**Geared servo drive for machine axes: servo motor with planetary gearbox**

**Who and why**
- Builders of packaging, handling and small machine tools drive an axis through a pinion, pulley or coupling.
- They want one unit that positions accurately, holds without power and knows its place after a restart.

**Performance at the output shaft**
- Ratio 5:1; 1,200 rpm; 690 W rated motor power from a 400 V drive
- 24.7 Nm peak, 7.6 Nm continuous at standstill
- Limit loads: 4,000 N sideways at the middle of the shaft end, 3,350 N axial
- Output bearings: 15,000 h at 1,200 rpm under a mean side load of 2,450 N
- Backlash at most 6 arcmin
- Holds 15 Nm with power off
- Absolute position over at least 500 output turns, kept without power

**Must fit**
- Machine: 70 H7 bore in a 20 mm plate, four M6 on 85 mm; flange 76 mm square
- Customer's pinion: shaft end 22 k6 x 36, starting 20 mm beyond the mounting face, 6 mm key, M8 centre thread
- Spare motors in customers' stores: IEC 60072 FF100 face (80 mm pilot, four holes on 100 mm), plain shaft 19 x 40
- Existing cables: six-pole M23 for power and brake, RJ45 for signals

**Size and surroundings**
- At most 370 long, 110 wide and 150 mm high, without cable plugs
- At most 8.5 kg; it hangs from its output flange
- IP64, 40 °C room, no fan or water cooling
- A fitter must be able to change the motor without opening the oil space

**Business**
- 4,000 a year
- Premium product: accuracy and life come before lowest cost
- Made by a precision gear and motor shop. It has no foundry, and can cut internal teeth only straight.

The designer's answer:

**What reaches the motor**

At 5:1 and an assumed 97% gear efficiency, 24.7 Nm at the output needs 24.7 / 4.85 = 5.1 Nm at the motor, and 7.6 Nm needs 1.6 Nm. The motor turns at 6,000 rpm, where 690 W is 1.1 Nm. The side load is the harder case for the structure: 4,000 N acts 38 mm in front of the mounting face.

**One stage, because two would have no planets**

Two equal stages would each have a ratio of 2.24. The ring would then be only 1.24 times the sun, and the planets 0.12 times the sun, too small for any bearing. One stage with 24, 36 and 96 teeth gives 1 + 96/24 = 5, and (96 + 24) / 3 = 40 lets three planets space evenly.

Module 0.7 puts the planets 21 mm from the axis. At peak each sun mesh carries 5.1 / (3 x 0.0084) = 202 N. Over 12.8 mm of unchamfered face this is about 600 MPa of contact pressure at the sun and 300 MPa at the ring. Sun and planets are therefore hobbed from 16MnCr5 and case-hardened. The ring stays in tempered 42CrMo4, so it can be broached at its final hardness. Helical teeth would run more quietly, but the shop can't cut them in the ring.

Each planet tooth is 0.02 mm thin and the needles have 0.012 mm of play: 0.032 / 21 is 5.2 arcmin at the output. At the loosest fit, 0.023 mm of play makes that 7.0, so pins and planets must be paired to 0.016 mm.

**Carrying a pinion out in front**

Ball bearings are the cheap choice. Tapered rollers 32007 X, back to back, have pressure centres about 34 mm apart, and the load lies 33 mm ahead of the front one. That bearing takes 2,450 x 67 / 34 = 4.8 kN. With a catalogue rating near 43 kN it lasts about 20,000 h. A ball bearing for the same 35 x 62 mm seats, rated near 17 kN, would last under 1,000 h.

A collar nut clamps the cones against a spacer, 4.07 mm wide for nominal bearings and ground to suit each pair. The output seal runs on the nut. The housing is forged 42CrMo4: aluminium 60 K warmer would outgrow the 62 mm cups by 0.043 mm and lose their 0.04 mm press fit.

Shaft and planet carrier are one upset forging in 42CrMo4. The limit load bends the 22 mm end to about 73 MPa at the inner end of the keyway, or 220 MPa with a notch factor of 3, against a fatigue limit near 400. The carrier holds each planet pin on both sides.

**A motor that comes off**

Cutting the sun on the motor shaft would save parts, but a spare motor would not fit. The sun is pressed into a hub that turns in its own bearing and seal, so the oil stays in when the motor leaves. The hub is slit and bored for the plain 19 mm shaft. A ring with one M6 screw squeezes it. At 8 kN and a friction of 0.1 that holds 0.1 x 8,000 x 0.019 = 15 Nm against 5.1 Nm.

The screw is reached through a plug in the adapter. The adapter's recess leaves the motor's pilot 0.038 mm of play, so the motor centres on the hub instead of fighting it.

**Torque inside a 96 mm square**

The stack is 82 mm across and 36 mm long, with a 47 mm bore and a 0.7 mm air gap. Standstill torque asks 1.6 / (2π x 0.02315² x 0.036) = 13 kPa of shear at the gap, which suits a motor without a fan. At an estimated 0.68 Nm/A the motor induces 0.68 x 628 / √3 = 247 V at full speed, well under 400 V.

Eight poles at 100 turns a second give 400 Hz. Eddy loss grows with the square of sheet thickness, so 0.5 mm sheets would lose about twice as much as 0.35 mm ones. The stator has 103 sheets of 0.35 mm M270-35A. The rotor's flux is steady, and 1 mm DC01 serves there. The magnets sit in two rows 7.5 degrees apart to soften cogging.

Copper loss at standstill is 3 x 2.3² x 2.16 = 34 W cold and about 48 W hot. The released brake adds 12 W. The motor's sides, some 0.065 m², shed these 60 W at roughly 75 K above the room. In a 40 °C room that is 115 °C, enough to burn a hand, so the stator housing carries a hot-surface warning sign on each side. Both lie in recesses 0.4 mm deep, which keep the motor 96 mm wide.

**Keeping centre while everything warms**

Three spigots with 0.01 mm of nominal play line up the motor housings. The stack is shrunk in 0.1 mm tight, which holds until housing and stack reach about 126 °C. It is bonded and pinned as well.

Only the rear 6202 locates the rotor. The front 6004 floats on a wave spring, and the hub's 6005 can slide 0.5 mm.

**Holding and remembering**

A bought 4 Nm permanent-magnet brake on the fast shaft holds 20 Nm at the output; on the output shaft it would have to be five times as strong. Its pilot clamps the rear bearing, so the bearing seat's depth doesn't alter the brake's 0.25 mm gap. A bought encoder behind it counts 4,096 motor turns, or 819 output turns.

**Housings without a foundry**

Milling the shields, winding housing and cover from solid would waste much of the metal. They are forged in 6061, with draft and 1 mm of stock where seats are turned. The stator housing has one section throughout, so it is extruded in 6063. The adapter is milled from plate, with both pilots bored in one set-up. Laminations are stamped; end insulators and brake guard are moulded in PA6-GF30.

**Leads**

A ring-shaped board joins the coils. Three phase leads, two brake leads and earth rise through a grommet to the M23 connector. Encoder and winding sensor go to a board in the rear cover, which feeds the RJ45 socket.

**Building and servicing it**

The brake's gap is gauged on the open rotor; then the guard goes on over the magnets. The rotor enters the rear shield, followed by stator, winding housing and front shield. Encoder and cover close the motor.

In the gearbox, planets and pins go into the carrier, then the carrier into its housing, followed by collar, ring gear and input flange. The adapter comes next, and the motor is lowered in last. To change it, a fitter removes the plug, turns the shaft with the brake energised until the clamp screw lies under the hole, slackens the clamp and takes out four M6 screws. The released brake or the slack clamp would let a raised load fall. The service instructions must therefore require that the load of a lifting axis hangs from a hoist, from before the brake is energised until the new motor is clamped and its four screws are tight.

**Check against the brief**

- Ratio: met, 5. Interfaces: met as drawn (70 g6 pilot, 22 k6 x 36 shaft end, 80 mm recess, 19 mm hub), but the buyer must say whether the RJ45 cables bring 24 V.
- 1,200 rpm, 690 W, 7.6 and 24.7 Nm: sized for; motor torque and heating to be tested.
- 4,000 N and 3,350 N: shaft stress is low; hanging adds under 21 Nm to the flange's 152; the whole unit is to be load-tested.
- Bearing life: estimated at 20,000 h against 15,000, but the sum leaves out the preload of about 1.5 kN and must be redone with it; to be tested.
- Backlash: 5.2 arcmin as drawn, and up to 5.9 with paired pins, against 6; each unit to be measured, as tooth errors add to it.
- Holding: 20 Nm against 15 by the brake's rating; its maker must confirm 3 Nm when hot. Position: met, 819 turns against 500; the encoder ordered must keep them without a battery.
- Size: met, 336 x 96 x 136 mm against 370 x 110 x 150.
- Mass: estimated at 7.5 kg against 8.5; to be weighed.
- IP64: every joint between the housings has a seal; to be tested with both cable plugs on.
- Motor change with the oil closed in: met, as hub and seal stay.
- Cost: not costed.

Some weak spots stay open. Straight teeth are noisier. The ring's teeth are softer than the planets'. The sun can't float, so equal load on the planets depends on accurate parts. The NBR cover gasket passes its heat limit of about 100 °C at full standstill torque and must become FKM. The encoder, rated to 120 °C, and the signal board with its plugs need their own heat sum. The power connector swivels, but with its plug pointing straight back it would meet the signal plug: its stops must bar that position.

design.py (build123d, millimetres) builds the pieces and their assembly, and ends with product, the parts list, where each made piece names the folder of its shop programs. Its other words: bodies: what moves as one, the first standing still; joins: how the copies of a body hold; joints: a tree, each at 0 in the pose drawn; holds_by: the pair that keeps a setting, or hand, or load; stops: copies that meet at the end of a range; couples: gears, screws, belts and cables; cables: drawn only; order: each copy with the way it comes from, and how far; show: about six seconds of the product at work; stands: false if it is held, hung or bolted down; mounted: what a wall, door or bench holds; planet: wheels on a carrier; part_of: the larger machine; in_place: wound, tied or threaded where it sits; carries: the load of its use; yearly: how many are made in a year; spec: the ratings, loads, sizes and flows of such a product; drives: what moves each axis; tools: tool points with their payload; tolerances: datums, sizes and fits that matter, by piece. Part 1 of 3:

FILE: design.py
"""Servo motor with holding brake and absolute encoder on a one-stage planetary gearbox, 5:1.

Each piece has its z along the shaft, toward the encoder; its y is up.
"""
from math import acos, atan2, cos, degrees, hypot, radians, sin, sqrt, tan

from build123d import *


# ---- Fits and allowances
SLIP, SEAT, PRESS = 0.04, 0.01, 0.04  # spigot play, bearing seat k5, press fit
LOCATE = 0.01  # the two spigots that centre the sun on the carrier, H6/h5, and the three that centre the rotor in the stator
LEAD, SEAM, ROOT_R = 0.5, 0.4, 0.5  # lead-in chamfer, edge break at a housing seam, fillet at a hardened shoulder
STOCK, DRAFT, CORE_DRAFT = 1, 1, 3  # the motor's shields, winding housing and cover are forged, not die-cast
PITCH = {2.5: 0.45, 3: 0.5, 4: 0.7, 5: 0.8, 6: 1, 8: 1.25}
TAP_DRILL = {2.5: 2.05, 3: 2.5, 4: 3.3, 5: 4.2, 6: 5, 8: 6.8}
CLEARANCE = {2.5: 2.9, 3: 3.4, 4: 4.5, 5: 5.5, 6: 6.6}
CAP_HEAD = {2.5: (4.5, 2), 3: (5.5, 2.5), 4: (7, 3), 5: (8.5, 4), 6: (10, 5)}  # ISO 4762: head, key
DRILL_POINT = 140
CORD, GLAND_D, GLAND_L = 1.5, 2.4, 2  # O-ring cord; its recess over the bore, and its length
GLAND_LEAD_L, GLAND_LEAD_ANGLE = 0.8, 20  # ISO 3601-2 lead-in at the recesses of the motor's seams
MOUTH_CHAMFER = 0.4

# ---- Bearings and seals: bore, outside, width
TAPER_BEARING, CUP_W = (35, 62, 18), 14  # ISO 355, 32007 X
CUP_SEAT_D = TAPER_BEARING[1] - PRESS  # P7
FIT_GROWTH, PRELOAD = 0.045, 0.02  # what its two press fits widen a taper bearing by; the pair's squeeze, for about 1.5 kN
NEEDLE_CAGE = (10, 14, 13)
PIN_D, PLANET_BORE = NEEDLE_CAGE[0] - 0.003, NEEDLE_CAGE[1] + 0.009  # h5 and G6: the needles have 0.012 of play
HUB_BEARING, FRONT_BEARING, REAR_BEARING = (25, 47, 12), (20, 42, 12), (15, 35, 11)  # 6005, 6004, 6202
OUTPUT_SEAL, INPUT_SEAL, MOTOR_SEAL = (50, 65, 8), (25, 42, 7), (20, 40, 6)  # DIN 3760
BORE_CLIP, HUB_CLIP, SHAFT_CLIP = (49.5, 1.75), (23.9, 1.2), (14.3, 1)  # DIN 472 and 471: groove, thickness
CLIP_PLAY = 0.1
HUB_FLOAT = 0.5  # only the 6202 locates the rotor: the hub's bearing slides back in its seat as the housings warm up

MODULE, PRESSURE_ANGLE, BACKLASH = 0.7, 20, 0.02
CASE_DEPTH, TOOTH_LEAD = 0.14, 0.6  # a fifth of the module, so the teeth keep a tough core; chamfer of the tooth ends
QUENCH_GROWTH = 0.00075  # share by which sun and planets grow as they harden: they are hobbed thinner, and drawn as hardened
SUN_TEETH, PLANET_TEETH, RING_TEETH = 24, 36, 96
RATIO = 1 + RING_TEETH / SUN_TEETH
ORBIT_R = MODULE * (SUN_TEETH + PLANET_TEETH) / 2
PLANET_ANGLES = (90, 210, 330)
WASHER_D, WASHER_T, WASHER_RECESS = 18, 1, 0.5
PLANET_W, PLANET_PLAY = NEEDLE_CAGE[2] + 2 * WASHER_RECESS, 0.2
PIN_L, PIN_HEAD_D, PIN_HEAD_L, PIN_NOSE = 25, 10.5, 4, 0.8
SUN_W, SUN_SHANK_D, SUN_SHANK_L = 15.5, 12, 12
RING_ADDENDUM = 0.9 * MODULE
RING_AT, RING_D, RING_W, RING_BORE, RING_FLANGE_T, RING_END_PLAY = 42, 74, 14, 70, 3.5, 0.3

# ---- Gear housing, from the mounting face
PILOT_D, PILOT_L = 69.98, 18  # 70 g6, for the machine's H7 bore
FLANGE_W, FLANGE_T, FLANGE_R, FLANGE_PCD, FLANGE_BLANK_D = 76, 7, 5, 85, 104
NECK_D, NECK_END = 70, 19.5
WAIST_D, WAIST_START, WAIST_LINE, WAIST_END = 79, 23.5, 25.5, 43
BARREL_D, BARREL_START, HOUSING_L = 92, 48.5, 65
CUP_RIB_D, CUP_RIB_W, CARRIER_ROOM_D = 55, 4, 70.5  # the planets' tips sweep 68.6
SPACER_W = CUP_RIB_W + 2 * FIT_GROWTH - PRELOAD  # for bearings of nominal width; each spacer is ground to suit its own pair
CASE_SCREW_R, CASE_SCREWS, CASE_THREAD_L, CASE_HEAD = 41, 6, 10.5, (7.5, 4.4)
DOWEL_D, DOWEL_L, DOWEL_IN, DOWEL_ANGLE, DOWEL_HOLE = 4, 20, 5, 30, 4.1

# ---- Output shaft and collar
SHOULDER_AT, OUT_D, OUT_L, OUT_FILLET = -20, 22 + SEAT, 36, 1.2  # DIN 748 shaft end, 22 k6
KEY_W, KEY_L, KEYWAY_DEPTH, HUB_KEYWAY_DEPTH = 6, 32, 3.5, 2.8  # DIN 6885 A
KEYWAY_W = KEY_W - PRESS  # P9
OUT_THREAD_L, OUT_CENTRE_D = 19, 10.5  # DIN 332 D, M8
COLLAR_L, COLLAR_PITCH, COLLAR_THREAD_L = 12, 1.5, 7
COLLAR_HOLE_D, COLLAR_HOLE_L, COLLAR_HOLE_R, COLLAR_ANGLE = 4, 5, 21.3, 21
CONE_AT = SHOULDER_AT + COLLAR_L
SPACER_AT = CONE_AT + TAPER_BEARING[2]
CUP_RIB_AT = SPACER_AT + (SPACER_W - CUP_RIB_W) / 2
JOURNAL_END = SPACER_AT + SPACER_W + TAPER_BEARING[2]
CONE_SHOULDER_D = 42
CARRIER_D, CARRIER_AT, CARRIER_END, CARRIER_BORE = 62, 33.5, 60.5, 27
WINDOW_AT, WINDOW_W, WINDOW_R, WINDOW_FLOOR = 41, 31, 4.2, 6.5  # the three floors meet inside the bore
WINDOW_H = NEEDLE_CAGE[2] + 2 * WASHER_T + PLANET_PLAY
PIN_HOLE_D, PIN_HEAD_HOLE_D = NEEDLE_CAGE[0] - 0.03, PIN_HEAD_D - 0.03  # the pin's race passes the rear cheek untouched

# ---- Input flange, hub, clamp and adapter
INPUT_AT = HOUSING_L + RING_FLANGE_T
INPUT_T, INPUT_SPIGOT_L, INPUT_BOSS_D, INPUT_BOSS_L = 7.5, 7, 52, 10
INPUT_BEARING_AT, INPUT_RIB_D = -3.5, 40
FILL_AT, FILL_THREAD_L = (0, 31), 8
HUB_AT, HUB_L, HUB_D, HUB_COLLAR_D, HUB_COLLAR_W = 57, 44, 22, 30, 3
HUB_SEAT_D = HUB_BEARING[1] + SEAT  # H7
HUB_SEAT_AT = INPUT_AT + INPUT_BEARING_AT - HUB_AT
ADAPTER_AT = INPUT_AT + INPUT_T
ADAPTER_W, ADAPTER_L, ADAPTER_CORNER = 91, 35, 7.5
ADAPTER_WALL, ADAPTER_ROOM_D, ADAPTER_RECESS_L, ADAPTER_SCREW_R = 8, 76, 4, 31
ADAPTER_THREAD_L, MOUNT_THREAD_L = 9.5, 12
FLANGE_SEAL_D, MOTOR_FACE_SEAL_D = 71, 83  # O-rings in the adapter's two faces
PLUG_D, PLUG_PITCH, PLUG_L, PLUG_HEAD_D, PLUG_HEAD_T, PLUG_KEY = 16, 1.5, 12, 21, 3, 8.95  # DIN 908, with an ISO 10664 socket T50
PLUG_OFFSET, PLUG_SEAT_D, PLUG_SEAT_DEPTH, PLUG_GLAND_D = 11.5, 22, 2, 19.5
CLAMP_D, CLAMP_W, CLAMP_SCREW_X, CLAMP_SEAT_Y, CLAMP_HEAD_D = 44, 13, 15.5, 8, 11
CLAMP_AT = ADAPTER_AT + (ADAPTER_L - CLAMP_W) / 2
CLAMP_PIN_D, CLAMP_PIN_L, HUB_PIN_HOLE_D = 3, 12, 3.2  # keeps the slack ring on the hub, slit over slit
BALANCE_D, BALANCE_R, BALANCE_ANGLES = 5.2, 17, (186, 214)  # even out the clamp's slit and screw seat
SLIT_W, SLIT_SAW_D = 1.5, 80
SLIT_END, CLAMP_SLIT_END = CLAMP_AT - HUB_AT, HUB_D / 2 - 2

# ---- Motor housings, from the motor's flange face
MOTOR_AT = ADAPTER_AT + ADAPTER_L
MOTOR_W, LOBE_W, LOBE_R, NOTCH_R = 96, 59, 2.5, 7
AXIS_Z = MOTOR_W / 2
FRONT_L, WINDING_L, BODY_L, REAR_L = 20, 20, 56, 32
BODY_AT = FRONT_L + WINDING_L
REAR_AT = BODY_AT + BODY_L
MOTOR_PILOT_D, MOTOR_PILOT_L, MOTOR_PCD = 80, 3, 100  # IEC 60072 FF100
FRONT_PILOT_D, ADAPTER_RECESS_D = MOTOR_PILOT_D + 0.002, MOTOR_PILOT_D + SLIP  # j6 in F8: the motor can centre itself on the hub
MOTOR_FLANGE_T, MOTOR_FLAT_W, MOTOR_CORNER, MOTOR_CORNER_R = 10, 38, 44, 12
DISH_D, DISH_DEPTH, WEB_T, NOSE_D, NOSE_AT, NOSE_BORE = 74, 12, 4, 45, 2, MOTOR_SEAL[1]
NOSE_NOTCH_R, NOSE_NOTCH_ANGLE = 3, 65
FLUTE_R, FLUTE_END = 7.3, 2  # the corners are fluted behind the mounting screws
DISH_PAD_D, DISH_PAD_R, DISH_PAD_ANGLE = 8, 28, 70
FRONT_HUB_D, FRONT_LIP_D, FRONT_LIP_T, FRONT_BEARING_AT, SPRING_H = 50, 34, 2, 12, 1.5
FRONT_SPIGOT_D, FRONT_SPIGOT_L, SPIGOT_L, SPIGOT_WALL, REAR_SPIGOT_D = 74, 4, 3.5, 3, 80
PANEL_W, PANEL_DEPTH = 36, 1.2
LOBE_HOLE = (23, 41.5)
SHIELD_HEAD, SHIELD_THREAD_L, MOUNT_SEAT = (9, 6.5), 13, (10.6, 3.5)
SHIELD_SCREW_L, SHIELD_SOCKET = 25, 4.5  # T25
POCKET_L, POCKET_ROOM, POCKET_R, TIE_THREAD_L = 10, 6, 5, 16
LABEL_AT, LABEL_L, LABEL_W, LABEL_T, LABEL_RIM, LABEL_DEPTH, LABEL_CORNER = 22.5, 31, 43, 0.2, 2.5, 0.4, 2
SIGN_R, SIGN_RIM, SIGN_CORNER = 20, 1, 2  # the hot-surface signs, as thick and as deep in the housing as the label
PAD_W, PAD_L, PAD_TOP = 54, 29, MOTOR_W / 2 + 1
REAR_WALL, REAR_HUB_D, REAR_LIP_D, COVER_PILOT_D, COVER_PILOT_L = 3.5, 43, 29, 63, 2.5
REAR_FACE = REAR_AT + REAR_L + COVER_PILOT_L
REAR_BEARING_AT = REAR_AT + REAR_L - REAR_BEARING[2]
EARTH_R, EARTH_ANGLE, EARTH_SEAT_D, EARTH_SEAT_DEPTH = 28, 163, 11, 1  # spot-faced and left bare
LUG_T, LUG_REACH, LUG_L, EARTH_WASHER = 0.8, 6, 6, (4.3, 8, 0.5)
SENSOR_WAY_R, SENSOR_WAY_ANGLE, SENSOR_WAY_D, SENSOR_SLEEVE_L = 32.5, 250, 6, 7  # passes the sensor lead's plug

# ---- Encoder cover
GASKET_T, GASKET_GAP = 1, 0.8  # the cover's bosses seat on the rear shield and leave this gap
COVER_AT = REAR_AT + REAR_L + GASKET_GAP
COVER_RECESS = COVER_PILOT_L - GASKET_GAP
COVER_D, COVER_RING_L, COVER_CONE_D, COVER_END_D, COVER_L = 80, 13, 79, 69, 40
COVER_WALL, COVER_FLOOR = 3.5, 3.5
COVER_SCREW_R, COVER_SCREW_ANGLE, COVER_HEAD = 35, 36, (6, 3)
SCALLOP_W, COVER_BOSS_D, RIB_W, RIB_H, GROOVE_W, GROOVE_DEPTH = 8.2, 11.5, 3.5, 0.8, 7, 1.6
TOWER_TOP, TOWER_W, TOWER_END_W, TOWER_KNEE, TOWER_L = 49, 25, 20, 11, 20
SOCKET_W, SOCKET_L, SOCKET_H, SOCKET_WALL, SOCKET_LEDGE = 17, 14.5, 12, 2.5, 36.5
SOCKET_AT = COVER_RING_L + SOCKET_WALL + SOCKET_L / 2
SOCKET_SEAT = (SOCKET_L + 0.1, SOCKET_W - 0.1, 1.6)
SOCKET_WAY, SOCKET_WAY_L = (SOCKET_L - 1, SOCKET_W - 4, 3.2), 7

# ---- Stator and rotor
STATOR_D, STATOR_BORE, YOKE_D, SHOE_D = 82, 47, 72, 50.6
SLOTS, TOOTH_W, SLOT_MOUTH = 12, 6.5, 2.4
SLOT_ANGLE = 360 / SLOTS
STACK_AT, STACK_L, STATOR_SHEET, ROTOR_SHEET = 45, 36, 0.35, 1  # thin stator sheets, for 400 Hz at full speed
SHRINK_FIT, CORE_FIT = 0.1, 0.02  # the stator stays tight to 126 C on the housing, and is bonded as well
SEAT_GROWTH = 0.05  # what the shrunk-in stack opens the housing's front seat by; the spigot that enters it is so much larger
STATOR_PIN_R, STATOR_PIN_L, STACK_PLAY = 39.4, 8, 0.3  # resin fills the notch round the pin, and the play
STATOR_SHEETS, ROTOR_SHEETS = round(STACK_L / STATOR_SHEET), round(STACK_L / ROTOR_SHEET)
STATOR_L = STATOR_SHEETS * STATOR_SHEET
STATOR_AT = STACK_AT + STACK_L - STATOR_L  # its last sheet lies on the housing's shoulder, level with the rotor core's end
LINER_T, INSULATOR_T, INSULATOR_H, INSULATOR_WALL, FENCE_R, FENCE_T = 0.25, 2, 8, 1.3, 24.8, 1.2
COIL_FROM, COIL_TO, COIL_LEAD, WIRE_D = 25.6, 34.7, (29, 4.2), 0.56
TURNS, COIL_OHMS = 73, 0.54
NEEDLE_LANE, CLOSER_W, CLOSER_OUT = 2.2, 6, 7  # the winding needle's way between two coils, which the slot closer then takes
SENSOR_R, SENSOR_ANGLE, SENSOR_W, SENSOR_L, SENSOR_IN = 33.5, -30, 3, 22, 8
POLES, SKEW, CORE_D, CORE_BORE, CORE_RIB_W, CORE_RIB_H = 8, 7.5, 39, 22, 1.5, 0.7
MAGNET_T, MAGNET_EDGE, MAGNET_ARC, BAND_T = 3, 1, 40, 0.3
DISC_D, DISC_T, CORE_KEY_ANGLE = 38, 2.5, 270  # the core's key lies opposite the brake's
MOTOR_SHAFT_D, MOTOR_SHAFT_L, MOTOR_THREAD_L, MOTOR_CENTRE_D = 19, 40, 16, 9  # DIN 748; DIN 332 D, M6
SHAFT_END_D, HUB_BORE = MOTOR_SHAFT_D + SEAT, MOTOR_SHAFT_D + 0.035  # k6 in F7: the motor slides in by hand
SHAFT_COLLAR_D, SHAFT_NECK_D, CORE_RELIEF_W, ENCODER_CENTRE_D = 26, 19.5, 0.5, 5.5

# ---- Brake, encoder and boards
BRAKE_D, BRAKE_L, BRAKE_GAP, BRAKE_SCREW_R, BRAKE_BOSS_D = 58, 17, 0.25, 24, 9
BRAKE_NOSE_D, BRAKE_NOSE_L, BRAKE_SOCKET = 55, 5, (4.3, 8, 5)
BRAKE_PILOT_L, BRAKE_NIP = 1.5, 0.2  # the pilot clamps the 6202's outer ring, so neither its width nor its seat's depth alters the air gap
BRAKE_HUB_AT, BRAKE_HUB_D, BRAKE_BORE, ARMATURE_D, ARMATURE_T, BRAKE_KEY_L = 84, 32, 20, 53, 5.8, 14
BRAKE_SHIM = (20.1, 28, 0.5)  # DIN 988; picked from the measured shaft and brake, before the armature is pressed on
GUARD_L, GUARD_WALL, GUARD_BORE, GUARD_PLAY = 13.6, 1.5, 47, 0.25
BRAKE_AT = REAR_BEARING_AT - BRAKE_L
BRAKE_KEY_AT = (BRAKE_HUB_AT + BRAKE_AT) / 2
ENCODER_D, ENCODER_L, ENCODER_LIFT, ENCODER_BORE, ENCODER_HUB_D, ENCODER_FLOOR = 40, 20, 2, 10, 16, 3
ENCODER_SEAT_L, ENCODER_THREAD_L, TETHER_R, TETHER_T, ENCODER_PLUG_AT = 13, 10, 25.5, 0.4, 13
SHAFT_END = 145
BOARD_T, WINDING_BOARD_D, WINDING_BOARD_BORE = 1.6, 75, 48
PHASE_R, PHASE_ANGLE, PHASE_PITCH, PHASE_HEADER = 33.3, 30, 5, (5.5, 15, 13)
SENSOR_PLUG, SENSOR_PLUG_AT, SENSOR_PLUG_ANGLE, SENSOR_LEAD_D = (3.6, 8, 5), 101.5, 275, 1.2
SENSOR_LOOP_AT, SENSOR_LOOP_R, SENSOR_LOOP_ANGLES = 115.5, 6.5, (-52, -65)  # the sensor lead's spare length: its crest, and where it runs forward again
COIL_HOLE_D, PHASE_HOLE_D, SENSOR_HOLE_D = 0.9, 1.3, 3.6
WINDING_BOARD_AT = STACK_AT + STACK_L + INSULATOR_H
SIGNAL_BOARD_D, POST_R, POST_D, POST_H, POST_ANGLE, POST_THREAD_L, BOARD_HOLE_D = 52, 22, 6.5, 4.5, 60, 5, 2.7
SIGNAL_BOARD_AT = COVER_AT + COVER_L - COVER_FLOOR - POST_H
HEADER_R, HEADER_L, HEADER_H, HEADER_PITCH, SIGNAL_LEAD_D = 20, 5, 4.3, 1.25, 0.9
DRIVE_HEADER_OFFSET = HEADER_PITCH / 2  # its six wired ways lie under the socket

# ---- Power connector, M23 x 1
CONNECTOR_AT, CONNECTOR_OFFSET = REAR_AT + 13, -8
BASE_W, BASE_T, BASE_HOLES, DOME_H, SWIVEL_D, SWIVEL_H, LEAD_WAY_D = 25.7, 4.7, 19.8, 10, 23, 13, 16
BASE_LUG_W, BARREL_RIB_ANGLES, BARREL_PAD, PIN_COLLAR_D = 3, (28, 38), (5, 9), 2.8
SWIVEL_NECK_D, SWIVEL_NECK_L, SWIVEL_LUG_L, SWIVEL_RANGE = 18.5, 10, 6, 165
ELBOW_Z, ELBOW_D, ELBOW_FRONT, ELBOW_BACK, CREST_W, CREST_H, SPINE_W = 25, 26.5, 18, 15, 8, 14, 14
SLEEVE_D, MOUTH_D, MOUTH_AT, INSERT_D, INSERT_DEPTH = 23, 21.5, 36.5, 20, 13
CONTACT_D, CONTACT_R, CONTACT_AT, POWER_PIN_L, BRAKE_PIN_L = 2, 5.7, 13, 22.5, 13.5
POWER_PIN_ANGLES, BRAKE_PIN_ANGLES = (148, 76, 4), (220, 292)

BASED = (Align.CENTER, Align.CENTER, Align.MIN)
HUNG = (Align.CENTER, Align.CENTER, Align.MAX)


# ---------------------------------------------------------------- Outlines and holes
def R(size):
    """A rounded corner."""
    return "radius", size


def C(size=LEAD):
    """A chamfered corner."""
    return "chamfer", size


def polar(radius, angle):
    return radius * cos(radians(angle)), radius * sin(radians(angle))


def swung(corner, angle):
    """A corner turned about the origin."""
    return (*polar(hypot(*corner[:2]), degrees(atan2(corner[1], corner[0])) + angle), *corner[2:])


def around(corners, count, first=0):
    """The corners, repeated evenly round the origin."""
    return [swung(corner, first + k * 360 / count) for k in range(count) for corner in corners]


def bolt_circle(radius, count=4, first=45):
    return around([(radius, 0)], count, first)


def slope(length, angle=CORE_DRAFT):
    """What a drafted diameter changes by over a length."""
    return 2 * length * tan(radians(angle))


def corner_paths(corners):
    """For each corner of a closed outline its points (x, y, r); r is the radius of the arc that ends there, positive to the left."""
    paths = []
    for before, corner, after in zip(corners[-1:] + corners[:-1], corners, corners[1:] + corners[:1]):
        if len(corner) == 2:
            paths.append([(*corner, 0)])
            continue
        here, (kind, size) = Vector(corner[:2]), corner[2]
        back, on = (Vector(before[:2]) - here).normalized(), (Vector(after[:2]) - here).normalized()
        leg = size / tan(acos(back.dot(on)) / 2) if kind == "radius" else size
        turn = (size if on.cross(back).Z > 0 else -size) if kind == "radius" else 0
        start, end = here + back * leg, here + on * leg
        paths.append([(start.X, start.Y, 0), (end.X, end.Y, turn)])
    return paths


def outline(corners):
    """The sketch inside a list of corners."""
    points = [point for path in corner_paths(corners) for point in path]
    with BuildSketch() as sketch:
        with BuildLine():
            for start, end in zip(points[-1:] + points[:-1], points):
                if end[2]:
                    RadiusArc(start[:2], end[:2], -end[2])
                else:
                    Line(start[:2], end[:2])
        make_face()
    return sketch.sketch


def section_corners(outside, inside=None):
    """The corners (radius, z) of a turned piece, from its outer and inner steps (diameter, z)."""
    inside = inside or [(0, outside[0][1]), (0, outside[-1][1])]
    return [(d / 2, *rest) for d, *rest in outside + inside[::-1]]


def half_section(outside, inside=None):
    return Plane.XZ * outline(section_corners(outside, inside))


def ring_section(bore, outside, width, edge=0.3, start=0):
    return half_section(*([(d, start, C(edge)), (d, start + width, C(edge))] for d in (outside, bore)))


def clip_groove(d, clip, start):
    """The steps of a circlip groove in the diameter d."""
    end = start + clip[1] + CLIP_PLAY
    return [(d, start), (clip[0], start), (clip[0], end), (d, end)]


def point_length(d):
    return d / 2 / tan(radians(DRILL_POINT / 2))


def drill_depth(thread, length):
    """A blind tapped hole is drilled three pitches past its thread."""
    return length + 3 * PITCH[thread]


def drilled(d, depth):
    """A blind hole with the drill's point, downward from the origin."""
    with BuildPart() as hole:
        revolve(Plane.XZ * outline([(0, 0), (0, -depth - point_length(d)), (d / 2, -depth), (d / 2, 0)]), Axis.Z)
    return hole.part


def tapped(thread, length, centre_d=0):
    """A blind tapped hole, downward from the origin, with a 60 degree centre if it has a size."""
    with BuildPart() as hole:
        add(drilled(TAP_DRILL[thread], drill_depth(thread, length)))
        Cylinder(thread / 2, length, align=HUNG)
        if centre_d:
            Cone(0, centre_d / 2, centre_d / 2 / tan(radians(30)), align=HUNG)
    return hole.part


def hole_mouth(d):
    """The chamfer of a hole that runs downward from the origin."""
    with BuildPart() as mouth:
        Cone(0, d / 2 + MOUTH_CHAMFER, d / 2 + MOUTH_CHAMFER, align=HUNG)
    return mouth.part


def hexalobe(size):
    """An ISO 10664 socket, by its size over the points."""
    with BuildSketch() as socket:
        Circle(size / 2)
        with PolarLocations(0.55 * size, 6):
            Circle(0.19 * size, mode=Mode.SUBTRACT)
    return socket.sketch


def front_face(z):
    """A face that looks toward the output end, with x as in the piece and y reversed."""
    return Plane((0, 0, z), x_dir=(1, 0, 0), z_dir=(0, 0, -1))


def from_front(points, z):
    return [Pos(x, y) * front_face(z).location for x, y in points]


def from_rear(points, z):
    return [(x, y, z) for x, y in points]


def flank_angle(teeth, radius, backlash=0):
    """Half the angle that an involute tooth takes at a radius."""
    pitch_r, alpha = MODULE * teeth / 2, radians(PRESSURE_ANGLE)
    roll = acos(min(pitch_r * cos(alpha) / radius, 1))
    return 90 / teeth + degrees(tan(alpha) - alpha - tan(roll) + roll - backlash / 2 / pitch_r)


def gear_outline(teeth, backlash=0, addendum=MODULE, dedendum=1.25 * MODULE):
    """Involute teeth, the first on the x axis."""
    root, tip = MODULE * teeth / 2 - dedendum, MODULE * teeth / 2 + addendum
    flank = [(r := root + (tip - root) * k / 5, flank_angle(teeth, r, backlash)) for k in range(6)]
    with BuildLine() as tooth:
        rising = Spline([polar(r, -half) for r, half in flank])
        falling = Spline([polar(r, half) for r, half in flank[::-1]])
        RadiusArc(rising @ 1, falling @ 0, -tip)
        RadiusArc(falling @ 1, polar(root, 360 / teeth - flank[0][1]), -root)
    with BuildSketch() as sketch:
        make_face([edge.rotate(Axis.Z, k * 360 / teeth) for k in range(teeth) for edge in tooth.edges()])
    return sketch.sketch


# ---------------------------------------------------------------- Hole patterns and outlines
FLANGE_HOLES = bolt_circle(FLANGE_PCD / 2)
CASE_HOLES = bolt_circle(CASE_SCREW_R, CASE_SCREWS, 0)
DOWEL_AT = polar(CASE_SCREW_R, DOWEL_ANGLE)
PIN_HOLES = [polar(ORBIT_R, angle) for angle in PLANET_ANGLES]
COLLAR_HOLES = bolt_circle(COLLAR_HOLE_R, first=0)
ADAPTER_HOLES = bolt_circle(ADAPTER_SCREW_R)
MOUNT_HOLES = bolt_circle(MOTOR_PCD / 2)
SHIELD_HOLES = around([LOBE_HOLE], 4)
TIE_HOLES = around([LOBE_HOLE[::-1]], 4)
BRAKE_HOLES = bolt_circle(BRAKE_SCREW_R)
TETHER_HOLES = bolt_circle(TETHER_R, 2, 0)
COVER_ANGLES = (COVER_SCREW_ANGLE, 180 - COVER_SCREW_ANGLE, 180 + COVER_SCREW_ANGLE, -COVER_SCREW_ANGLE)
COVER_HOLES = [polar(COVER_SCREW_R, angle) for angle in COVER_ANGLES]
POSTS = bolt_circle(POST_R, 3, POST_ANGLE)
BASE_CORNERS = around([(BASE_HOLES / 2, BASE_HOLES / 2)], 4)
EARTH_AT = polar(EARTH_R, EARTH_ANGLE)
COIL_ENDS = around([(COIL_LEAD[0], -COIL_LEAD[1]), COIL_LEAD], SLOTS, SLOT_ANGLE / 2)
PHASE_PADS = [swung((PHASE_R, k * PHASE_PITCH), PHASE_ANGLE) for k in (-1, 1, 0)]  # U, V, W
SENSOR_AT, SENSOR_WAY_AT = polar(SENSOR_R, SENSOR_ANGLE), polar(SENSOR_WAY_R, SENSOR_WAY_ANGLE)
BALANCE_HOLES = [polar(BALANCE_R, angle) for angle in BALANCE_ANGLES]
POWER_PINS = [*(polar(CONTACT_R, angle) for angle in POWER_PIN_ANGLES), (0, 0)]  # U, V, W, earth
BRAKE_PINS = [polar(CONTACT_R, angle) for angle in BRAKE_PIN_ANGLES]

FLANGE_OUTLINE = around([(FLANGE_W / 2, FLANGE_W / 2, R(FLANGE_R))], 4)
ADAPTER_OUTLINE = around([(ADAPTER_W / 2, ADAPTER_W / 2, C(ADAPTER_CORNER))], 4)
MOTOR_FLANGE_OUTLINE = around([(MOTOR_W / 2, MOTOR_FLAT_W / 2), (MOTOR_CORNER, MOTOR_CORNER, R(MOTOR_CORNER_R)), (MOTOR_FLAT_W / 2, MOTOR_W / 2)], 4)
LOBED_OUTLINE = around([(MOTOR_W / 2, LOBE_W / 2, R(LOBE_R)), (LOBE_W / 2, LOBE_W / 2, R(NOTCH_R)), (LOBE_W / 2, MOTOR_W / 2, R(LOBE_R))], 4)

# ---------------------------------------------------------------- Gearbox
SEAL_FLOOR = CONE_AT - 1
HOUSING_PILOT = [(PILOT_D, -PILOT_L, C(0.8)), (PILOT_D, -2.5), (PILOT_D - 0.6, -1.2), (PILOT_D - 0.6, 0, R(0.5))]  # DIN 509 relief
HOUSING_OUTSIDE = [
    (FLANGE_BLANK_D, 0), (FLANGE_BLANK_D, FLANGE_T),
    (NECK_D, FLANGE_T, R(1.5)), (NECK_D, NECK_END, R(1.5)),
    (WAIST_D - 0.6, WAIST_START, R(2)), (WAIST_D - 0.6, WAIST_LINE), (WAIST_D, WAIST_LINE + 0.5), (WAIST_D, WAIST_END, R(1.5)),
    (BARREL_D, BARREL_START, R(9)), (BARREL_D, HOUSING_L, C(SEAM))]
HOUSING_INSIDE = [
    (OUTPUT_SEAL[1], -PILOT_L, C()), (OUTPUT_SEAL[1], SEAL_FLOOR), (CUP_SEAT_D, SEAL_FLOOR, C()), (CUP_SEAT_D, CUP_RIB_AT),
    (CUP_RIB_D, CUP_RIB_AT), (CUP_RIB_D, CUP_RIB_AT + CUP_RIB_W),
    (CUP_SEAT_D, CUP_RIB_AT + CUP_RIB_W), (CUP_SEAT_D, JOURNAL_END - 2, C()), (CARRIER_ROOM_D, JOURNAL_END - 2),
    (CARRIER_ROOM_D, RING_AT - RING_END_PLAY), (RING_D, RING_AT - RING_END_PLAY), (RING_D, HOUSING_L - GLAND_L, C(0.3)), (RING_D + GLAND_D, HOUSING_L - GLAND_L), (RING_D + GLAND_D, HOUSING_L)]


def make_gear_housing():
    with BuildPart() as housing:
        revolve(half_section(HOUSING_PILOT + HOUSING_OUTSIDE, HOUSING_INSIDE), Axis.Z)
        with BuildSketch():
            Circle(FLANGE_BLANK_D)
            add(outline(FLANGE_OUTLINE), mode=Mode.SUBTRACT)
        extrude(amount=FLANGE_T, mode=Mode.SUBTRACT)
        with Locations(FLANGE_HOLES):
            Cylinder(CLEARANCE[6] / 2, FLANGE_T, align=BASED, mode=Mode.SUBTRACT)
        with Locations(from_front(FLANGE_HOLES, 0)):
            add(hole_mouth(CLEARANCE[6]), mode=Mode.SUBTRACT)
        with Locations(from_rear(CASE_HOLES, HOUSING_L)):
            add(tapped(4, CASE_THREAD_L), mode=Mode.SUBTRACT)
        with Locations((*DOWEL_AT, HOUSING_L)):
            add(drilled(DOWEL_D, DOWEL_IN + 1), mode=Mode.SUBTRACT)
    return housing.part


OUT_TIP = SHOULDER_AT - OUT_L
COLLAR_THREAD_END, RELIEF_D = CONE_AT - 3.5, TAPER_BEARING[0] - 2.3
OUTPUT_OUTSIDE = [
    (OUT_D, OUT_TIP, C(0.8)), (OUT_D, SHOULDER_AT, R(OUT_FILLET)), (TAPER_BEARING[0], SHOULDER_AT, C(0.6)),
    (TAPER_BEARING[0], COLLAR_THREAD_END), (RELIEF_D, COLLAR_THREAD_END),  # DIN 76 thread relief
    (RELIEF_D, CONE_AT), (TAPER_BEARING[0] + SEAT, CONE_AT),
    (TAPER_BEARING[0] + SEAT, JOURNAL_END, R(ROOT_R)), (CONE_SHOULDER_D, JOURNAL_END), (CONE_SHOULDER_D, CARRIER_AT, R(1)),
    (CARRIER_D, CARRIER_AT, C()), (CARRIER_D, CARRIER_END, C())]
OUTPUT_INSIDE = [(0, OUT_TIP), (0, WINDOW_AT - 0.5), (CARRIER_BORE, WINDOW_AT - 0.5), (CARRIER_BORE, CARRIER_END, C())]
KEY_AT = SHOULDER_AT - OUT_L / 2


def keyway_plane(shaft_d, z, angle=90):
    """The floor of a keyway in a shaft; its x runs along the shaft."""
    return Plane((*polar(shaft_d / 2 - KEYWAY_DEPTH, angle), z), x_dir=(0, 0, 1), z_dir=(*polar(1, angle), 0))


def make_output_shaft():
    """The shaft, and the cage that holds each planet pin at both ends."""
    with BuildPart() as shaft:
        revolve(half_section(OUTPUT_OUTSIDE, OUTPUT_INSIDE), Axis.Z)
        for angle in PLANET_ANGLES:
            with BuildSketch(Plane((*polar(WINDOW_FLOOR, angle), WINDOW_AT + WINDOW_H / 2), x_dir=(0, 0, 1), z_dir=(*polar(1, angle), 0))):
                RectangleRounded(WINDOW_H, WINDOW_W, WINDOW_R)
            extrude(amount=CARRIER_D / 2, mode=Mode.SUBTRACT)
        with Locations(from_rear(PIN_HOLES, CARRIER_END)):
            CounterBoreHole(PIN_HOLE_D / 2, PIN_HEAD_HOLE_D / 2, PIN_HEAD_L + 1, PIN_L)
            add(hole_mouth(PIN_HEAD_HOLE_D), mode=Mode.SUBTRACT)
        with BuildSketch(keyway_plane(OUT_D, KEY_AT)):
            SlotOverall(KEY_L, KEYWAY_W)
        extrude(amount=KEY_W, mode=Mode.SUBTRACT)
        with Locations(front_face(OUT_TIP)):
            add(tapped(8, OUT_THREAD_L, OUT_CENTRE_D), mode=Mode.SUBTRACT)
    return shaft.part


COLLAR_OUTSIDE = [(OUTPUT_SEAL[0], 0, C(0.6)), (OUTPUT_SEAL[0], COLLAR_L, C())]
COLLAR_INSIDE = [(TAPER_BEARING[0], 0, C()), (TAPER_BEARING[0], COLLAR_THREAD_L), (RELIEF_D + GLAND_D, COLLAR_THREAD_L + 1), (RELIEF_D + GLAND_D, COLLAR_L, C(0.7))]


def make_collar_nut():
    """Preloads the taper bearings; the output seal runs on it, and an O-ring in its bore keeps the oil from its thread."""
    with BuildPart() as collar:
        revolve(half_section(COLLAR_OUTSIDE, COLLAR_INSIDE), Axis.Z)
        with Locations(from_front(COLLAR_HOLES, 0)):
            add(drilled(COLLAR_HOLE_D, COLLAR_HOLE_L), mode=Mode.SUBTRACT)
    return collar.part


SPACER_BORE = 35.5
SPACER_OUTSIDE = [(CONE_SHOULDER_D, 0), (CONE_SHOULDER_D, SPACER_W, C(0.3))]
SPACER_INSIDE = [(SPACER_BORE, 0), (SPACER_BORE, SPACER_W, C(0.3))]


def make_preload_spacer():
    with BuildPart() as spacer:
        revolve(half_section(SPACER_OUTSIDE, SPACER_INSIDE), Axis.Z)
    return spacer.part


RING_L = INPUT_AT - RING_AT
RING_TIP_D = MODULE * RING_TEETH - 2 * RING_ADDENDUM
RING_OUTSIDE = [(RING_D - LOCATE, 0, C(0.7)), (RING_D - LOCATE, RING_L - RING_FLANGE_T, R(ROOT_R)), (BARREL_D, RING_L - RING_FLANGE_T), (BARREL_D, RING_L, C(SEAM))]
RING_INSIDE = [
    (RING_TIP_D - 0.1, 0, C(TOOTH_LEAD)), (RING_TIP_D - 0.1, RING_W), (RING_BORE, RING_W), (RING_BORE, RING_L - GLAND_L, C(0.3)),
    (RING_BORE + GLAND_D, RING_L - GLAND_L), (RING_BORE + GLAND_D, RING_L)]


def ring_gaps():
    return Rot(Z=180 / RING_TEETH) * gear_outline(RING_TEETH, addendum=1.25 * MODULE, dedendum=RING_ADDENDUM)


def make_ring_gear():
    """Its flange is the narrow band between the two seams of the barrel."""
    with BuildPart() as ring:
        revolve(half_section(RING_OUTSIDE, RING_INSIDE), Axis.Z)
        extrude(ring_gaps(), RING_W, mode=Mode.SUBTRACT)
        with Locations(CASE_HOLES):
            Hole(CLEARANCE[4] / 2)
        with Locations(DOWEL_AT):
            Hole(DOWEL_HOLE / 2)
    return ring.part


PLANET_TIP_D, SUN_TIP_D, RECESS_D = MODULE * (PLANET_TEETH + 2), MODULE * (SUN_TEETH + 2), WASHER_D + 0.2
PLANET_OUTSIDE = [(PLANET_TIP_D + 0.02, 0, C(TOOTH_LEAD)), (PLANET_TIP_D + 0.02, PLANET_W, C(TOOTH_LEAD))]
PLANET_INSIDE = [
    (RECESS_D, 0), (RECESS_D, WASHER_RECESS), (PLANET_BORE, WASHER_RECESS, C(0.3)),
    (PLANET_BORE, PLANET_W - WASHER_RECESS, C(0.3)), (RECESS_D, PLANET_W - WASHER_RECESS), (RECESS_D, PLANET_W)]


def make_planet():
    """A recess in each face keeps a thrust washer on the bore's axis until the pin is in."""
    with BuildPart() as planet:
        extrude(gear_outline(PLANET_TEETH, BACKLASH), PLANET_W)
        revolve(half_section(PLANET_OUTSIDE, PLANET_INSIDE), Axis.Z, mode=Mode.INTERSECT)
    return planet.part


PIN_OUTSIDE = [(PIN_D, 0, C(PIN_NOSE)), (PIN_D, PIN_L - PIN_HEAD_L - LEAD / 2), (PIN_HEAD_D, PIN_L - PIN_HEAD_L), (PIN_HEAD_D, PIN_L)]


def make_planet_pin():
    """The needles' inner race; it stops on the floor of its hole."""
    with BuildPart() as pin:
        revolve(half_section(PIN_OUTSIDE), Axis.Z)
    return pin.part


SUN_OUTSIDE = [(SUN_TIP_D + 0.02, -SUN_W, C(TOOTH_LEAD)), (SUN_TIP_D + 0.02, 0), (SUN_SHANK_D + PRESS, 0), (SUN_SHANK_D + PRESS, SUN_SHANK_L, C())]


def make_sun():
    with BuildPart() as sun:
        extrude(gear_outline(SUN_TEETH), -SUN_W)
        Cylinder(SUN_SHANK_D / 2 + 1, SUN_SHANK_L, align=BASED)
        revolve(half_section(SUN_OUTSIDE), Axis.Z, mode=Mode.INTERSECT)
    return sun.part


WASHER_BORE = NEEDLE_CAGE[0] + 0.2


def make_thrust_washer():
    with BuildPart() as washer:
        Cylinder(WASHER_D / 2, WASHER_T, align=BASED)
        Hole(WASHER_BORE / 2)
    return washer.part


INPUT_L = INPUT_T + INPUT_BOSS_L
INPUT_OUTSIDE = [
    (RING_BORE - LOCATE, -INPUT_SPIGOT_L, C(0.7)), (RING_BORE - LOCATE, 0), (BARREL_D, 0, C(SEAM)), (BARREL_D, INPUT_T, C(SEAM)),
    (INPUT_BOSS_D - SLIP, INPUT_T), (INPUT_BOSS_D - SLIP, INPUT_L, C())]
INPUT_RIB_AT = INPUT_BEARING_AT + HUB_BEARING[2] + HUB_FLOAT
INPUT_INSIDE = [
    (HUB_SEAT_D, -INPUT_SPIGOT_L, C()), *clip_groove(HUB_SEAT_D, BORE_CLIP, INPUT_BEARING_AT - BORE_CLIP[1] - CLIP_PLAY),
    (HUB_SEAT_D, INPUT_RIB_AT), (INPUT_RIB_D, INPUT_RIB_AT),
    (INPUT_RIB_D, INPUT_L - INPUT_SEAL[2]), (INPUT_SEAL[1], INPUT_L - INPUT_SEAL[2]), (INPUT_SEAL[1], INPUT_L, C())]


def make_input_flange():
    with BuildPart() as flange:
        revolve(half_section(INPUT_OUTSIDE, INPUT_INSIDE), Axis.Z)
        with Locations(from_rear(CASE_HOLES, INPUT_T)):
            CounterBoreHole(CLEARANCE[4] / 2, CASE_HEAD[0] / 2, CASE_HEAD[1])
        with Locations(from_rear(ADAPTER_HOLES, INPUT_T)):
            add(tapped(5, ADAPTER_THREAD_L), mode=Mode.SUBTRACT)
        with Locations(DOWEL_AT):
            Hole(DOWEL_HOLE / 2)
        with Locations((*FILL_AT, INPUT_T)):
            CounterBoreHole(TAP_DRILL[6] / 2, 6 / 2, FILL_THREAD_L)
    return flange.part


HUB_OUTSIDE = [
    (HUB_D, 0, C()), (HUB_D, HUB_SEAT_AT - HUB_COLLAR_W), (HUB_COLLAR_D, HUB_SEAT_AT - HUB_COLLAR_W, C(0.3)), (HUB_COLLAR_D, HUB_SEAT_AT),
    (HUB_BEARING[0] + SEAT, HUB_SEAT_AT), *clip_groove(HUB_BEARING[0] + SEAT, HUB_CLIP, HUB_SEAT_AT + HUB_BEARING[2]),
    (HUB_BEARING[0] + SEAT, SLIT_END, C(0.7)), (HUB_D - SLIP / 2, SLIT_END), (HUB_D - SLIP / 2, HUB_L, C(0.3))]
HUB_INSIDE = [(SUN_SHANK_D, 0, C()), (SUN_SHANK_D, SUN_SHANK_L + 1), (HUB_BORE, SUN_SHANK_L + 1), (HUB_BORE, HUB_L, C())]


def make_input_hub():
    with BuildPart() as hub:
        revolve(half_section(HUB_OUTSIDE, HUB_INSIDE), Axis.Z)
        with BuildSketch(Plane.XZ), Locations((0, SLIT_END + SLIT_SAW_D / 2)):
            Circle(SLIT_SAW_D / 2)
        extrude(amount=SLIT_W / 2, both=True, mode=Mode.SUBTRACT)
        with Locations(Plane((0, HUB_D / 2, SLIT_END + CLAMP_W / 2), z_dir=(0, 1, 0))):
            Hole(HUB_PIN_HOLE_D / 2, HUB_D / 4)
    return hub.part


CLAMP_OUTSIDE = [(CLAMP_D, 0), (CLAMP_D, CLAMP_W, C())]
CLAMP_INSIDE = [(HUB_D, 0), (HUB_D, CLAMP_W, C())]
CLAMP_SEAT = Plane((CLAMP_SCREW_X, CLAMP_SEAT_Y, CLAMP_W / 2), z_dir=(0, 1, 0))
CLAMP_TOP = Plane((0, CLAMP_D / 2, CLAMP_W / 2), z_dir=(0, 1, 0))

def make_clamp_ring():
    with BuildPart() as ring:
        revolve(half_section(CLAMP_OUTSIDE, CLAMP_INSIDE), Axis.Z)
        with BuildSketch(Plane.XZ), Locations((CLAMP_SLIT_END + SLIT_SAW_D / 2, CLAMP_W / 2)):
            Circle(SLIT_SAW_D / 2)
        extrude(amount=SLIT_W / 2, both=True, mode=Mode.SUBTRACT)
        with Locations(CLAMP_SEAT):
            Cylinder(CLAMP_HEAD_D / 2, CLAMP_D, align=BASED, mode=Mode.SUBTRACT)
            Hole(CLEARANCE[6] / 2, CLAMP_SEAT_Y)
            Hole(6 / 2)
        with Locations(CLAMP_TOP):
            Hole(CLAMP_PIN_D / 2, CLAMP_D / 2)
        with Locations(BALANCE_HOLES):
            Hole(BALANCE_D / 2)
    return ring.part


PLUG_SEAT = Plane((PLUG_OFFSET, ADAPTER_W / 2 - PLUG_SEAT_DEPTH, ADAPTER_L / 2), x_dir=(1, 0, 0), z_dir=(0, 1, 0))
ADAPTER_INSIDE = [
    (INPUT_BOSS_D + 2 * LEAD, 0), (INPUT_BOSS_D, LEAD), (INPUT_BOSS_D, ADAPTER_WALL), (ADAPTER_ROOM_D, ADAPTER_WALL),
    (ADAPTER_ROOM_D, ADAPTER_L - ADAPTER_RECESS_L), (ADAPTER_RECESS_D, ADAPTER_L - ADAPTER_RECESS_L),
    (ADAPTER_RECESS_D, ADAPTER_L - LEAD), (ADAPTER_RECESS_D + 2 * LEAD, ADAPTER_L)]


def face_groove(seal_d):
    """An O-ring's groove, downward from a face."""
    with BuildPart() as groove:
        Cylinder((seal_d + CORD + GLAND_L) / 2, GLAND_D / 2, align=HUNG)
        Hole((seal_d + CORD - GLAND_L) / 2)
    return groove.part


def make_adapter():
    with BuildPart() as adapter:
        extrude(outline(ADAPTER_OUTLINE), ADAPTER_L)
        revolve(half_section(ADAPTER_INSIDE), Axis.Z, mode=Mode.SUBTRACT)
        add([front_face(0) * face_groove(FLANGE_SEAL_D), Pos(Z=ADAPTER_L) * face_groove(MOTOR_FACE_SEAL_D)], mode=Mode.SUBTRACT)
        with Locations(ADAPTER_HOLES):
            Hole(CLEARANCE[5] / 2)
        with Locations(FILL_AT):  # the oil plug comes out through here
            Hole(CLEARANCE[6] / 2)
        with Locations(from_rear(MOUNT_HOLES, ADAPTER_L)):
            add(tapped(6, MOUNT_THREAD_L), mode=Mode.SUBTRACT)
        with Locations(from_front([DOWEL_AT], 0)):
            add(drilled(DOWEL_HOLE, DOWEL_IN), mode=Mode.SUBTRACT)
        with Locations(PLUG_SEAT):
            Cylinder(PLUG_SEAT_D / 2, PLUG_SEAT_DEPTH, align=BASED, mode=Mode.SUBTRACT)
            CounterBoreHole(PLUG_D / 2, PLUG_GLAND_D / 2, GLAND_D / 2, PLUG_L)
    return adapter.part


# ---------------------------------------------------------------- Motor housings
def lobed_forging(parting, end):
    """The motor's section, drafted from the parting to a seam at its end, with stock on that end."""
    way = 1 if end > parting else -1
    with BuildPart() as block:
        extrude(Pos(Z=parting) * outline(LOBED_OUTLINE) if way > 0 else front_face(parting) * outline(LOBED_OUTLINE), abs(end - parting) + STOCK, taper=DRAFT)
        chamfer(block.faces().sort_by(Axis.Z)[-1 if way > 0 else 0].edges(), SEAM + STOCK)
    return block.part


def forged_spigot(d, root, end):
    """A spigot with its stock, blended into the face that it stands on."""
    way = STOCK if end > root else -STOCK
    with BuildPart() as spigot:
        revolve(half_section([(d + 7, root), (d + 7, root + way), (d + 2 * STOCK + slope(abs(end - root)), root + way, R(2)), (d + 2 * STOCK, end + way)]), Axis.Z)
    return spigot.part


def side_panels():
    """The shallow panels on both sides."""
    with BuildSketch() as panels:
        with PolarLocations(MOTOR_W / 2, 2):
            Rectangle(2 * PANEL_DEPTH, PANEL_W)
    return panels.sketch


def corner_flutes(floor, mouth):
    """The four flutes of a forging, drafted from their floor to their open end."""
    length = abs(mouth - floor)
    with BuildPart() as flute:
        revolve(half_section([(2 * FLUTE_R, 0, R(1.5)), (2 * FLUTE_R + slope(length, 1.2), length)]), Axis.Z)
    return [place * flute.part for place in (from_front(MOUNT_HOLES, floor) if mouth < floor else [Pos(*at, floor) for at in MOUNT_HOLES])]


FRONT_END = FRONT_L + FRONT_SPIGOT_L
FRONT_LIP_AT = FRONT_BEARING_AT - SPRING_H - FRONT_LIP_T
SWING_D = 122  # clears the corners of every motor housing
FRONT_OUTSIDE = [
    (FRONT_PILOT_D, -MOTOR_PILOT_L, C()), (FRONT_PILOT_D, 0), (SWING_D, 0), (SWING_D, FRONT_L),
    (FRONT_SPIGOT_D - LOCATE, FRONT_L), (FRONT_SPIGOT_D - LOCATE, FRONT_END, C())]
FRONT_INSIDE = [
    (NOSE_BORE + 2 * LEAD, -MOTOR_PILOT_L), (NOSE_BORE + 2 * LEAD, NOSE_AT), (NOSE_BORE, NOSE_AT + LEAD), (NOSE_BORE, FRONT_LIP_AT),
    (FRONT_LIP_D, FRONT_LIP_AT), (FRONT_LIP_D, FRONT_LIP_AT + FRONT_LIP_T),
    (FRONT_BEARING[1] + SEAT, FRONT_LIP_AT + FRONT_LIP_T), (FRONT_BEARING[1] + SEAT, FRONT_END, C())]  # H7: this bearing floats


def front_shield_forging():
    start, end, web = -MOTOR_PILOT_L - STOCK, FRONT_END + STOCK, DISH_DEPTH + WEB_T
    room_d, lip_front, lip_rear = FRONT_SPIGOT_D - 2 * SPIGOT_WALL, FRONT_LIP_AT - STOCK, FRONT_LIP_AT + FRONT_LIP_T + STOCK
    with BuildPart() as forging:
        extrude(front_face(MOTOR_FLANGE_T) * outline(MOTOR_FLANGE_OUTLINE), MOTOR_FLANGE_T + STOCK, taper=DRAFT)
        add(lobed_forging(MOTOR_FLANGE_T, FRONT_L))
        add([forged_spigot(MOTOR_PILOT_D, 0, -MOTOR_PILOT_L), forged_spigot(FRONT_SPIGOT_D, FRONT_L, FRONT_END)])
        revolve(half_section([
            (DISH_D, start), (DISH_D - slope(DISH_DEPTH - start), DISH_DEPTH, R(2)),
            (NOSE_D + slope(DISH_DEPTH), DISH_DEPTH, R(2)), (NOSE_D, NOSE_AT, R(0.8)),
            (NOSE_BORE - 2 * STOCK, NOSE_AT), (NOSE_BORE - 3 * STOCK, lip_front, R(1.5)),
            (FRONT_LIP_D - 2 * STOCK, lip_front), (FRONT_LIP_D - 2.5 * STOCK, MOTOR_FLANGE_T), (FRONT_LIP_D - 2 * STOCK, lip_rear),
            (FRONT_BEARING[1] - 3.5 * STOCK, lip_rear, R(1.5)), (FRONT_BEARING[1] - 2 * STOCK, end),
            (FRONT_HUB_D, end), (FRONT_HUB_D + slope(end - web), web, R(2)), (room_d - slope(end - web), web, R(2)), (room_d, end + 1)]),
            Axis.Z, mode=Mode.SUBTRACT)
        with BuildSketch(front_face(DISH_DEPTH + 1)), PolarLocations(DISH_PAD_R, 2, DISH_PAD_ANGLE):
            Circle(DISH_PAD_D / 2)
        extrude(amount=2, taper=10)
        with Locations(from_rear(bolt_circle(NOSE_D / 2 + 1.5, first=NOSE_NOTCH_ANGLE), NOSE_AT - 0.5)):
            Sphere(NOSE_NOTCH_R, mode=Mode.SUBTRACT)
        add(corner_flutes(MOTOR_FLANGE_T, FRONT_END + STOCK), mode=Mode.SUBTRACT)
        extrude(front_face(FRONT_L + STOCK) * side_panels(), FRONT_L + STOCK - MOTOR_FLANGE_T, taper=DRAFT, mode=Mode.SUBTRACT)
    return forging.part


def make_front_shield():
    with BuildPart() as shield:
        add(front_shield_forging())
        revolve(half_section(FRONT_OUTSIDE, FRONT_INSIDE), Axis.Z, mode=Mode.INTERSECT)
        with Locations(from_rear(MOUNT_HOLES, MOTOR_FLANGE_T)):  # the mounting screws' heads are sunk
            CounterBoreHole(CLEARANCE[6] / 2, MOUNT_SEAT[0] / 2, MOUNT_SEAT[1])
        with Locations(from_front(MOUNT_HOLES, 0)):
            add(hole_mouth(CLEARANCE[6]), mode=Mode.SUBTRACT)
        with Locations(from_front(SHIELD_HOLES, 0)):
            CounterBoreHole(CLEARANCE[5] / 2, SHIELD_HEAD[0] / 2, SHIELD_HEAD[1])
    return shield.part


WINDING_END = STATOR_AT - STACK_PLAY - FRONT_L
WINDING_ROOM_D, WINDING_SPIGOT_D = STATOR_D - 2 * SPIGOT_WALL, STATOR_D + SEAT_GROWTH - LOCATE
WINDING_OUTSIDE = [(SWING_D, 0), (SWING_D, WINDING_L), (WINDING_SPIGOT_D, WINDING_L), (WINDING_SPIGOT_D, WINDING_END, C())]
GLAND_MOUTH_D = GLAND_D + slope(GLAND_LEAD_L, GLAND_LEAD_ANGLE)
WINDING_INSIDE = [
    (FRONT_SPIGOT_D + GLAND_MOUTH_D, 0), (FRONT_SPIGOT_D + GLAND_D, GLAND_LEAD_L), (FRONT_SPIGOT_D + GLAND_D, GLAND_L),
    (FRONT_SPIGOT_D, GLAND_L, C(0.3)), (FRONT_SPIGOT_D, WINDING_END)]


def winding_housing_forging():
    with BuildPart() as forging:
        add(lobed_forging(WINDING_L + STOCK, 0))
        add(forged_spigot(STATOR_D, WINDING_L, WINDING_END))
        revolve(half_section([(FRONT_SPIGOT_D - 3 * STOCK, -STOCK), (FRONT_SPIGOT_D - 2 * STOCK, POCKET_L - 2), (WINDING_ROOM_D - 0.5, POCKET_L + 2),
                              (WINDING_ROOM_D + 0.8, WINDING_END + STOCK)]), Axis.Z, mode=Mode.SUBTRACT)
        extrude(Pos(Z=-STOCK) * side_panels(), POCKET_L + STOCK, taper=DRAFT, mode=Mode.SUBTRACT)
        add(corner_flutes(WINDING_L - FLUTE_END, -2 * STOCK), mode=Mode.SUBTRACT)
        x, y = LOBE_HOLE[1] - POCKET_ROOM, LOBE_HOLE[0] - POCKET_ROOM
        pocket = outline([(x, y, R(POCKET_R)), (x + 16, y), (x + 16, LOBE_W / 2 + 3), (x, LOBE_W / 2 + 3)])
        for angle in range(0, 360, 90):  # the tie screws' heads lie in open pockets
            extrude(Pos(Z=-STOCK) * Rot(Z=angle) * pocket, POCKET_L + STOCK, taper=1.5, mode=Mode.SUBTRACT)
    return forging.part


def make_winding_housing():
    with BuildPart() as housing:
        add(winding_housing_forging())
        revolve(half_section(WINDING_OUTSIDE, WINDING_INSIDE), Axis.Z, mode=Mode.INTERSECT)
        with Locations(TIE_HOLES):
            Hole(CLEARANCE[6] / 2)
        with Locations(from_front(SHIELD_HOLES, 0)):
            add(tapped(5, SHIELD_THREAD_L), mode=Mode.SUBTRACT)
    return housing.part


STACK_STOP = STACK_AT + STACK_L - BODY_AT
BODY_INSIDE = [
    (STATOR_D + GLAND_MOUTH_D, 0), (STATOR_D + GLAND_D, GLAND_LEAD_L), (STATOR_D + GLAND_D, GLAND_L), (STATOR_D, GLAND_L, C(0.3)), (STATOR_D, STACK_STOP),
    (REAR_SPIGOT_D, STACK_STOP), (REAR_SPIGOT_D, BODY_L - GLAND_L, C(0.3)), (REAR_SPIGOT_D + GLAND_D, BODY_L - GLAND_L),
    (REAR_SPIGOT_D + GLAND_D, BODY_L - GLAND_LEAD_L), (REAR_SPIGOT_D + GLAND_MOUTH_D, BODY_L)]
STATOR_PIN_HOLE = DOWEL_D - SEAT
CHANNEL_D = 7  # eight channels of the extrusion, four of them for the tie screws
LABEL_FLOOR = Plane((0, MOTOR_W / 2 - LABEL_DEPTH, LABEL_AT), x_dir=(0, 0, 1), z_dir=(0, 1, 0))
SIGN_FLOORS = [Plane((way * (MOTOR_W / 2 - LABEL_DEPTH), 0, BODY_L / 2), x_dir=(0, 0, -way), z_dir=(way, 0, 0)) for way in (-1, 1)]


def sign_outline(rim=0):
    """The triangle of a hot-surface sign, point up; with a rim, that of its recess."""
    return outline(around([(SIGN_R + 2 * rim, 0, R(SIGN_CORNER + rim))], 3, 90))


def make_stator_housing():
    with BuildPart() as housing:
        extrude(outline(LOBED_OUTLINE), BODY_L)
        revolve(half_section(BODY_INSIDE), Axis.Z, mode=Mode.SUBTRACT)
        with Locations(TIE_HOLES + SHIELD_HOLES):
            Hole(CHANNEL_D / 2)
        with BuildSketch(LABEL_FLOOR):
            RectangleRounded(LABEL_L + 2 * LABEL_RIM, LABEL_W + 2 * LABEL_RIM, LABEL_CORNER)
        extrude(amount=LABEL_DEPTH, mode=Mode.SUBTRACT)
        for floor in SIGN_FLOORS:
            extrude(floor * sign_outline(SIGN_RIM), LABEL_DEPTH, mode=Mode.SUBTRACT)
        with Locations(LABEL_FLOOR):  # for the stator's pin, under the label
            Hole(STATOR_PIN_HOLE / 2, STATOR_PIN_L)
    return housing.part


def make_rating_label():
    with BuildPart() as label:
        with BuildSketch():
            RectangleRounded(LABEL_L, LABEL_W, LABEL_RIM)
        extrude(amount=LABEL_T)
    return label.part


def make_warning_sign():
    """Printed with the hot-surface sign, ISO 7010 W017."""
    with BuildPart() as sign:
        extrude(sign_outline(), LABEL_T)
    return sign.part


REAR_END = REAR_L + COVER_PILOT_L
REAR_SEAT = REAR_BEARING_AT - BRAKE_PILOT_L + BRAKE_NIP - REAR_AT
REAR_FLOOR = REAR_L - REAR_WALL
EARTH_SEAT = REAR_FLOOR + EARTH_SEAT_DEPTH
REAR_ROOM_D, REAR_ROOM_DRAFT = REAR_SPIGOT_D - 2 * SPIGOT_WALL + 1, 1.7
COVER_THREAD_L, BASE_THREAD_L, LEAD_WAY_L = 6.5, 6, 18
GROMMET_T, GROMMET_DOWN, PLUG_WAY_D = 4, 9, 15  # the phase plug passes under the grommet's shoulder
REAR_OUTSIDE = [
    (REAR_SPIGOT_D - LOCATE, -SPIGOT_L, C()), (REAR_SPIGOT_D - LOCATE, 0), (SWING_D, 0), (SWING_D, REAR_L),
    (COVER_PILOT_D - SLIP, REAR_L), (COVER_PILOT_D - SLIP, REAR_END, C(0.3))]
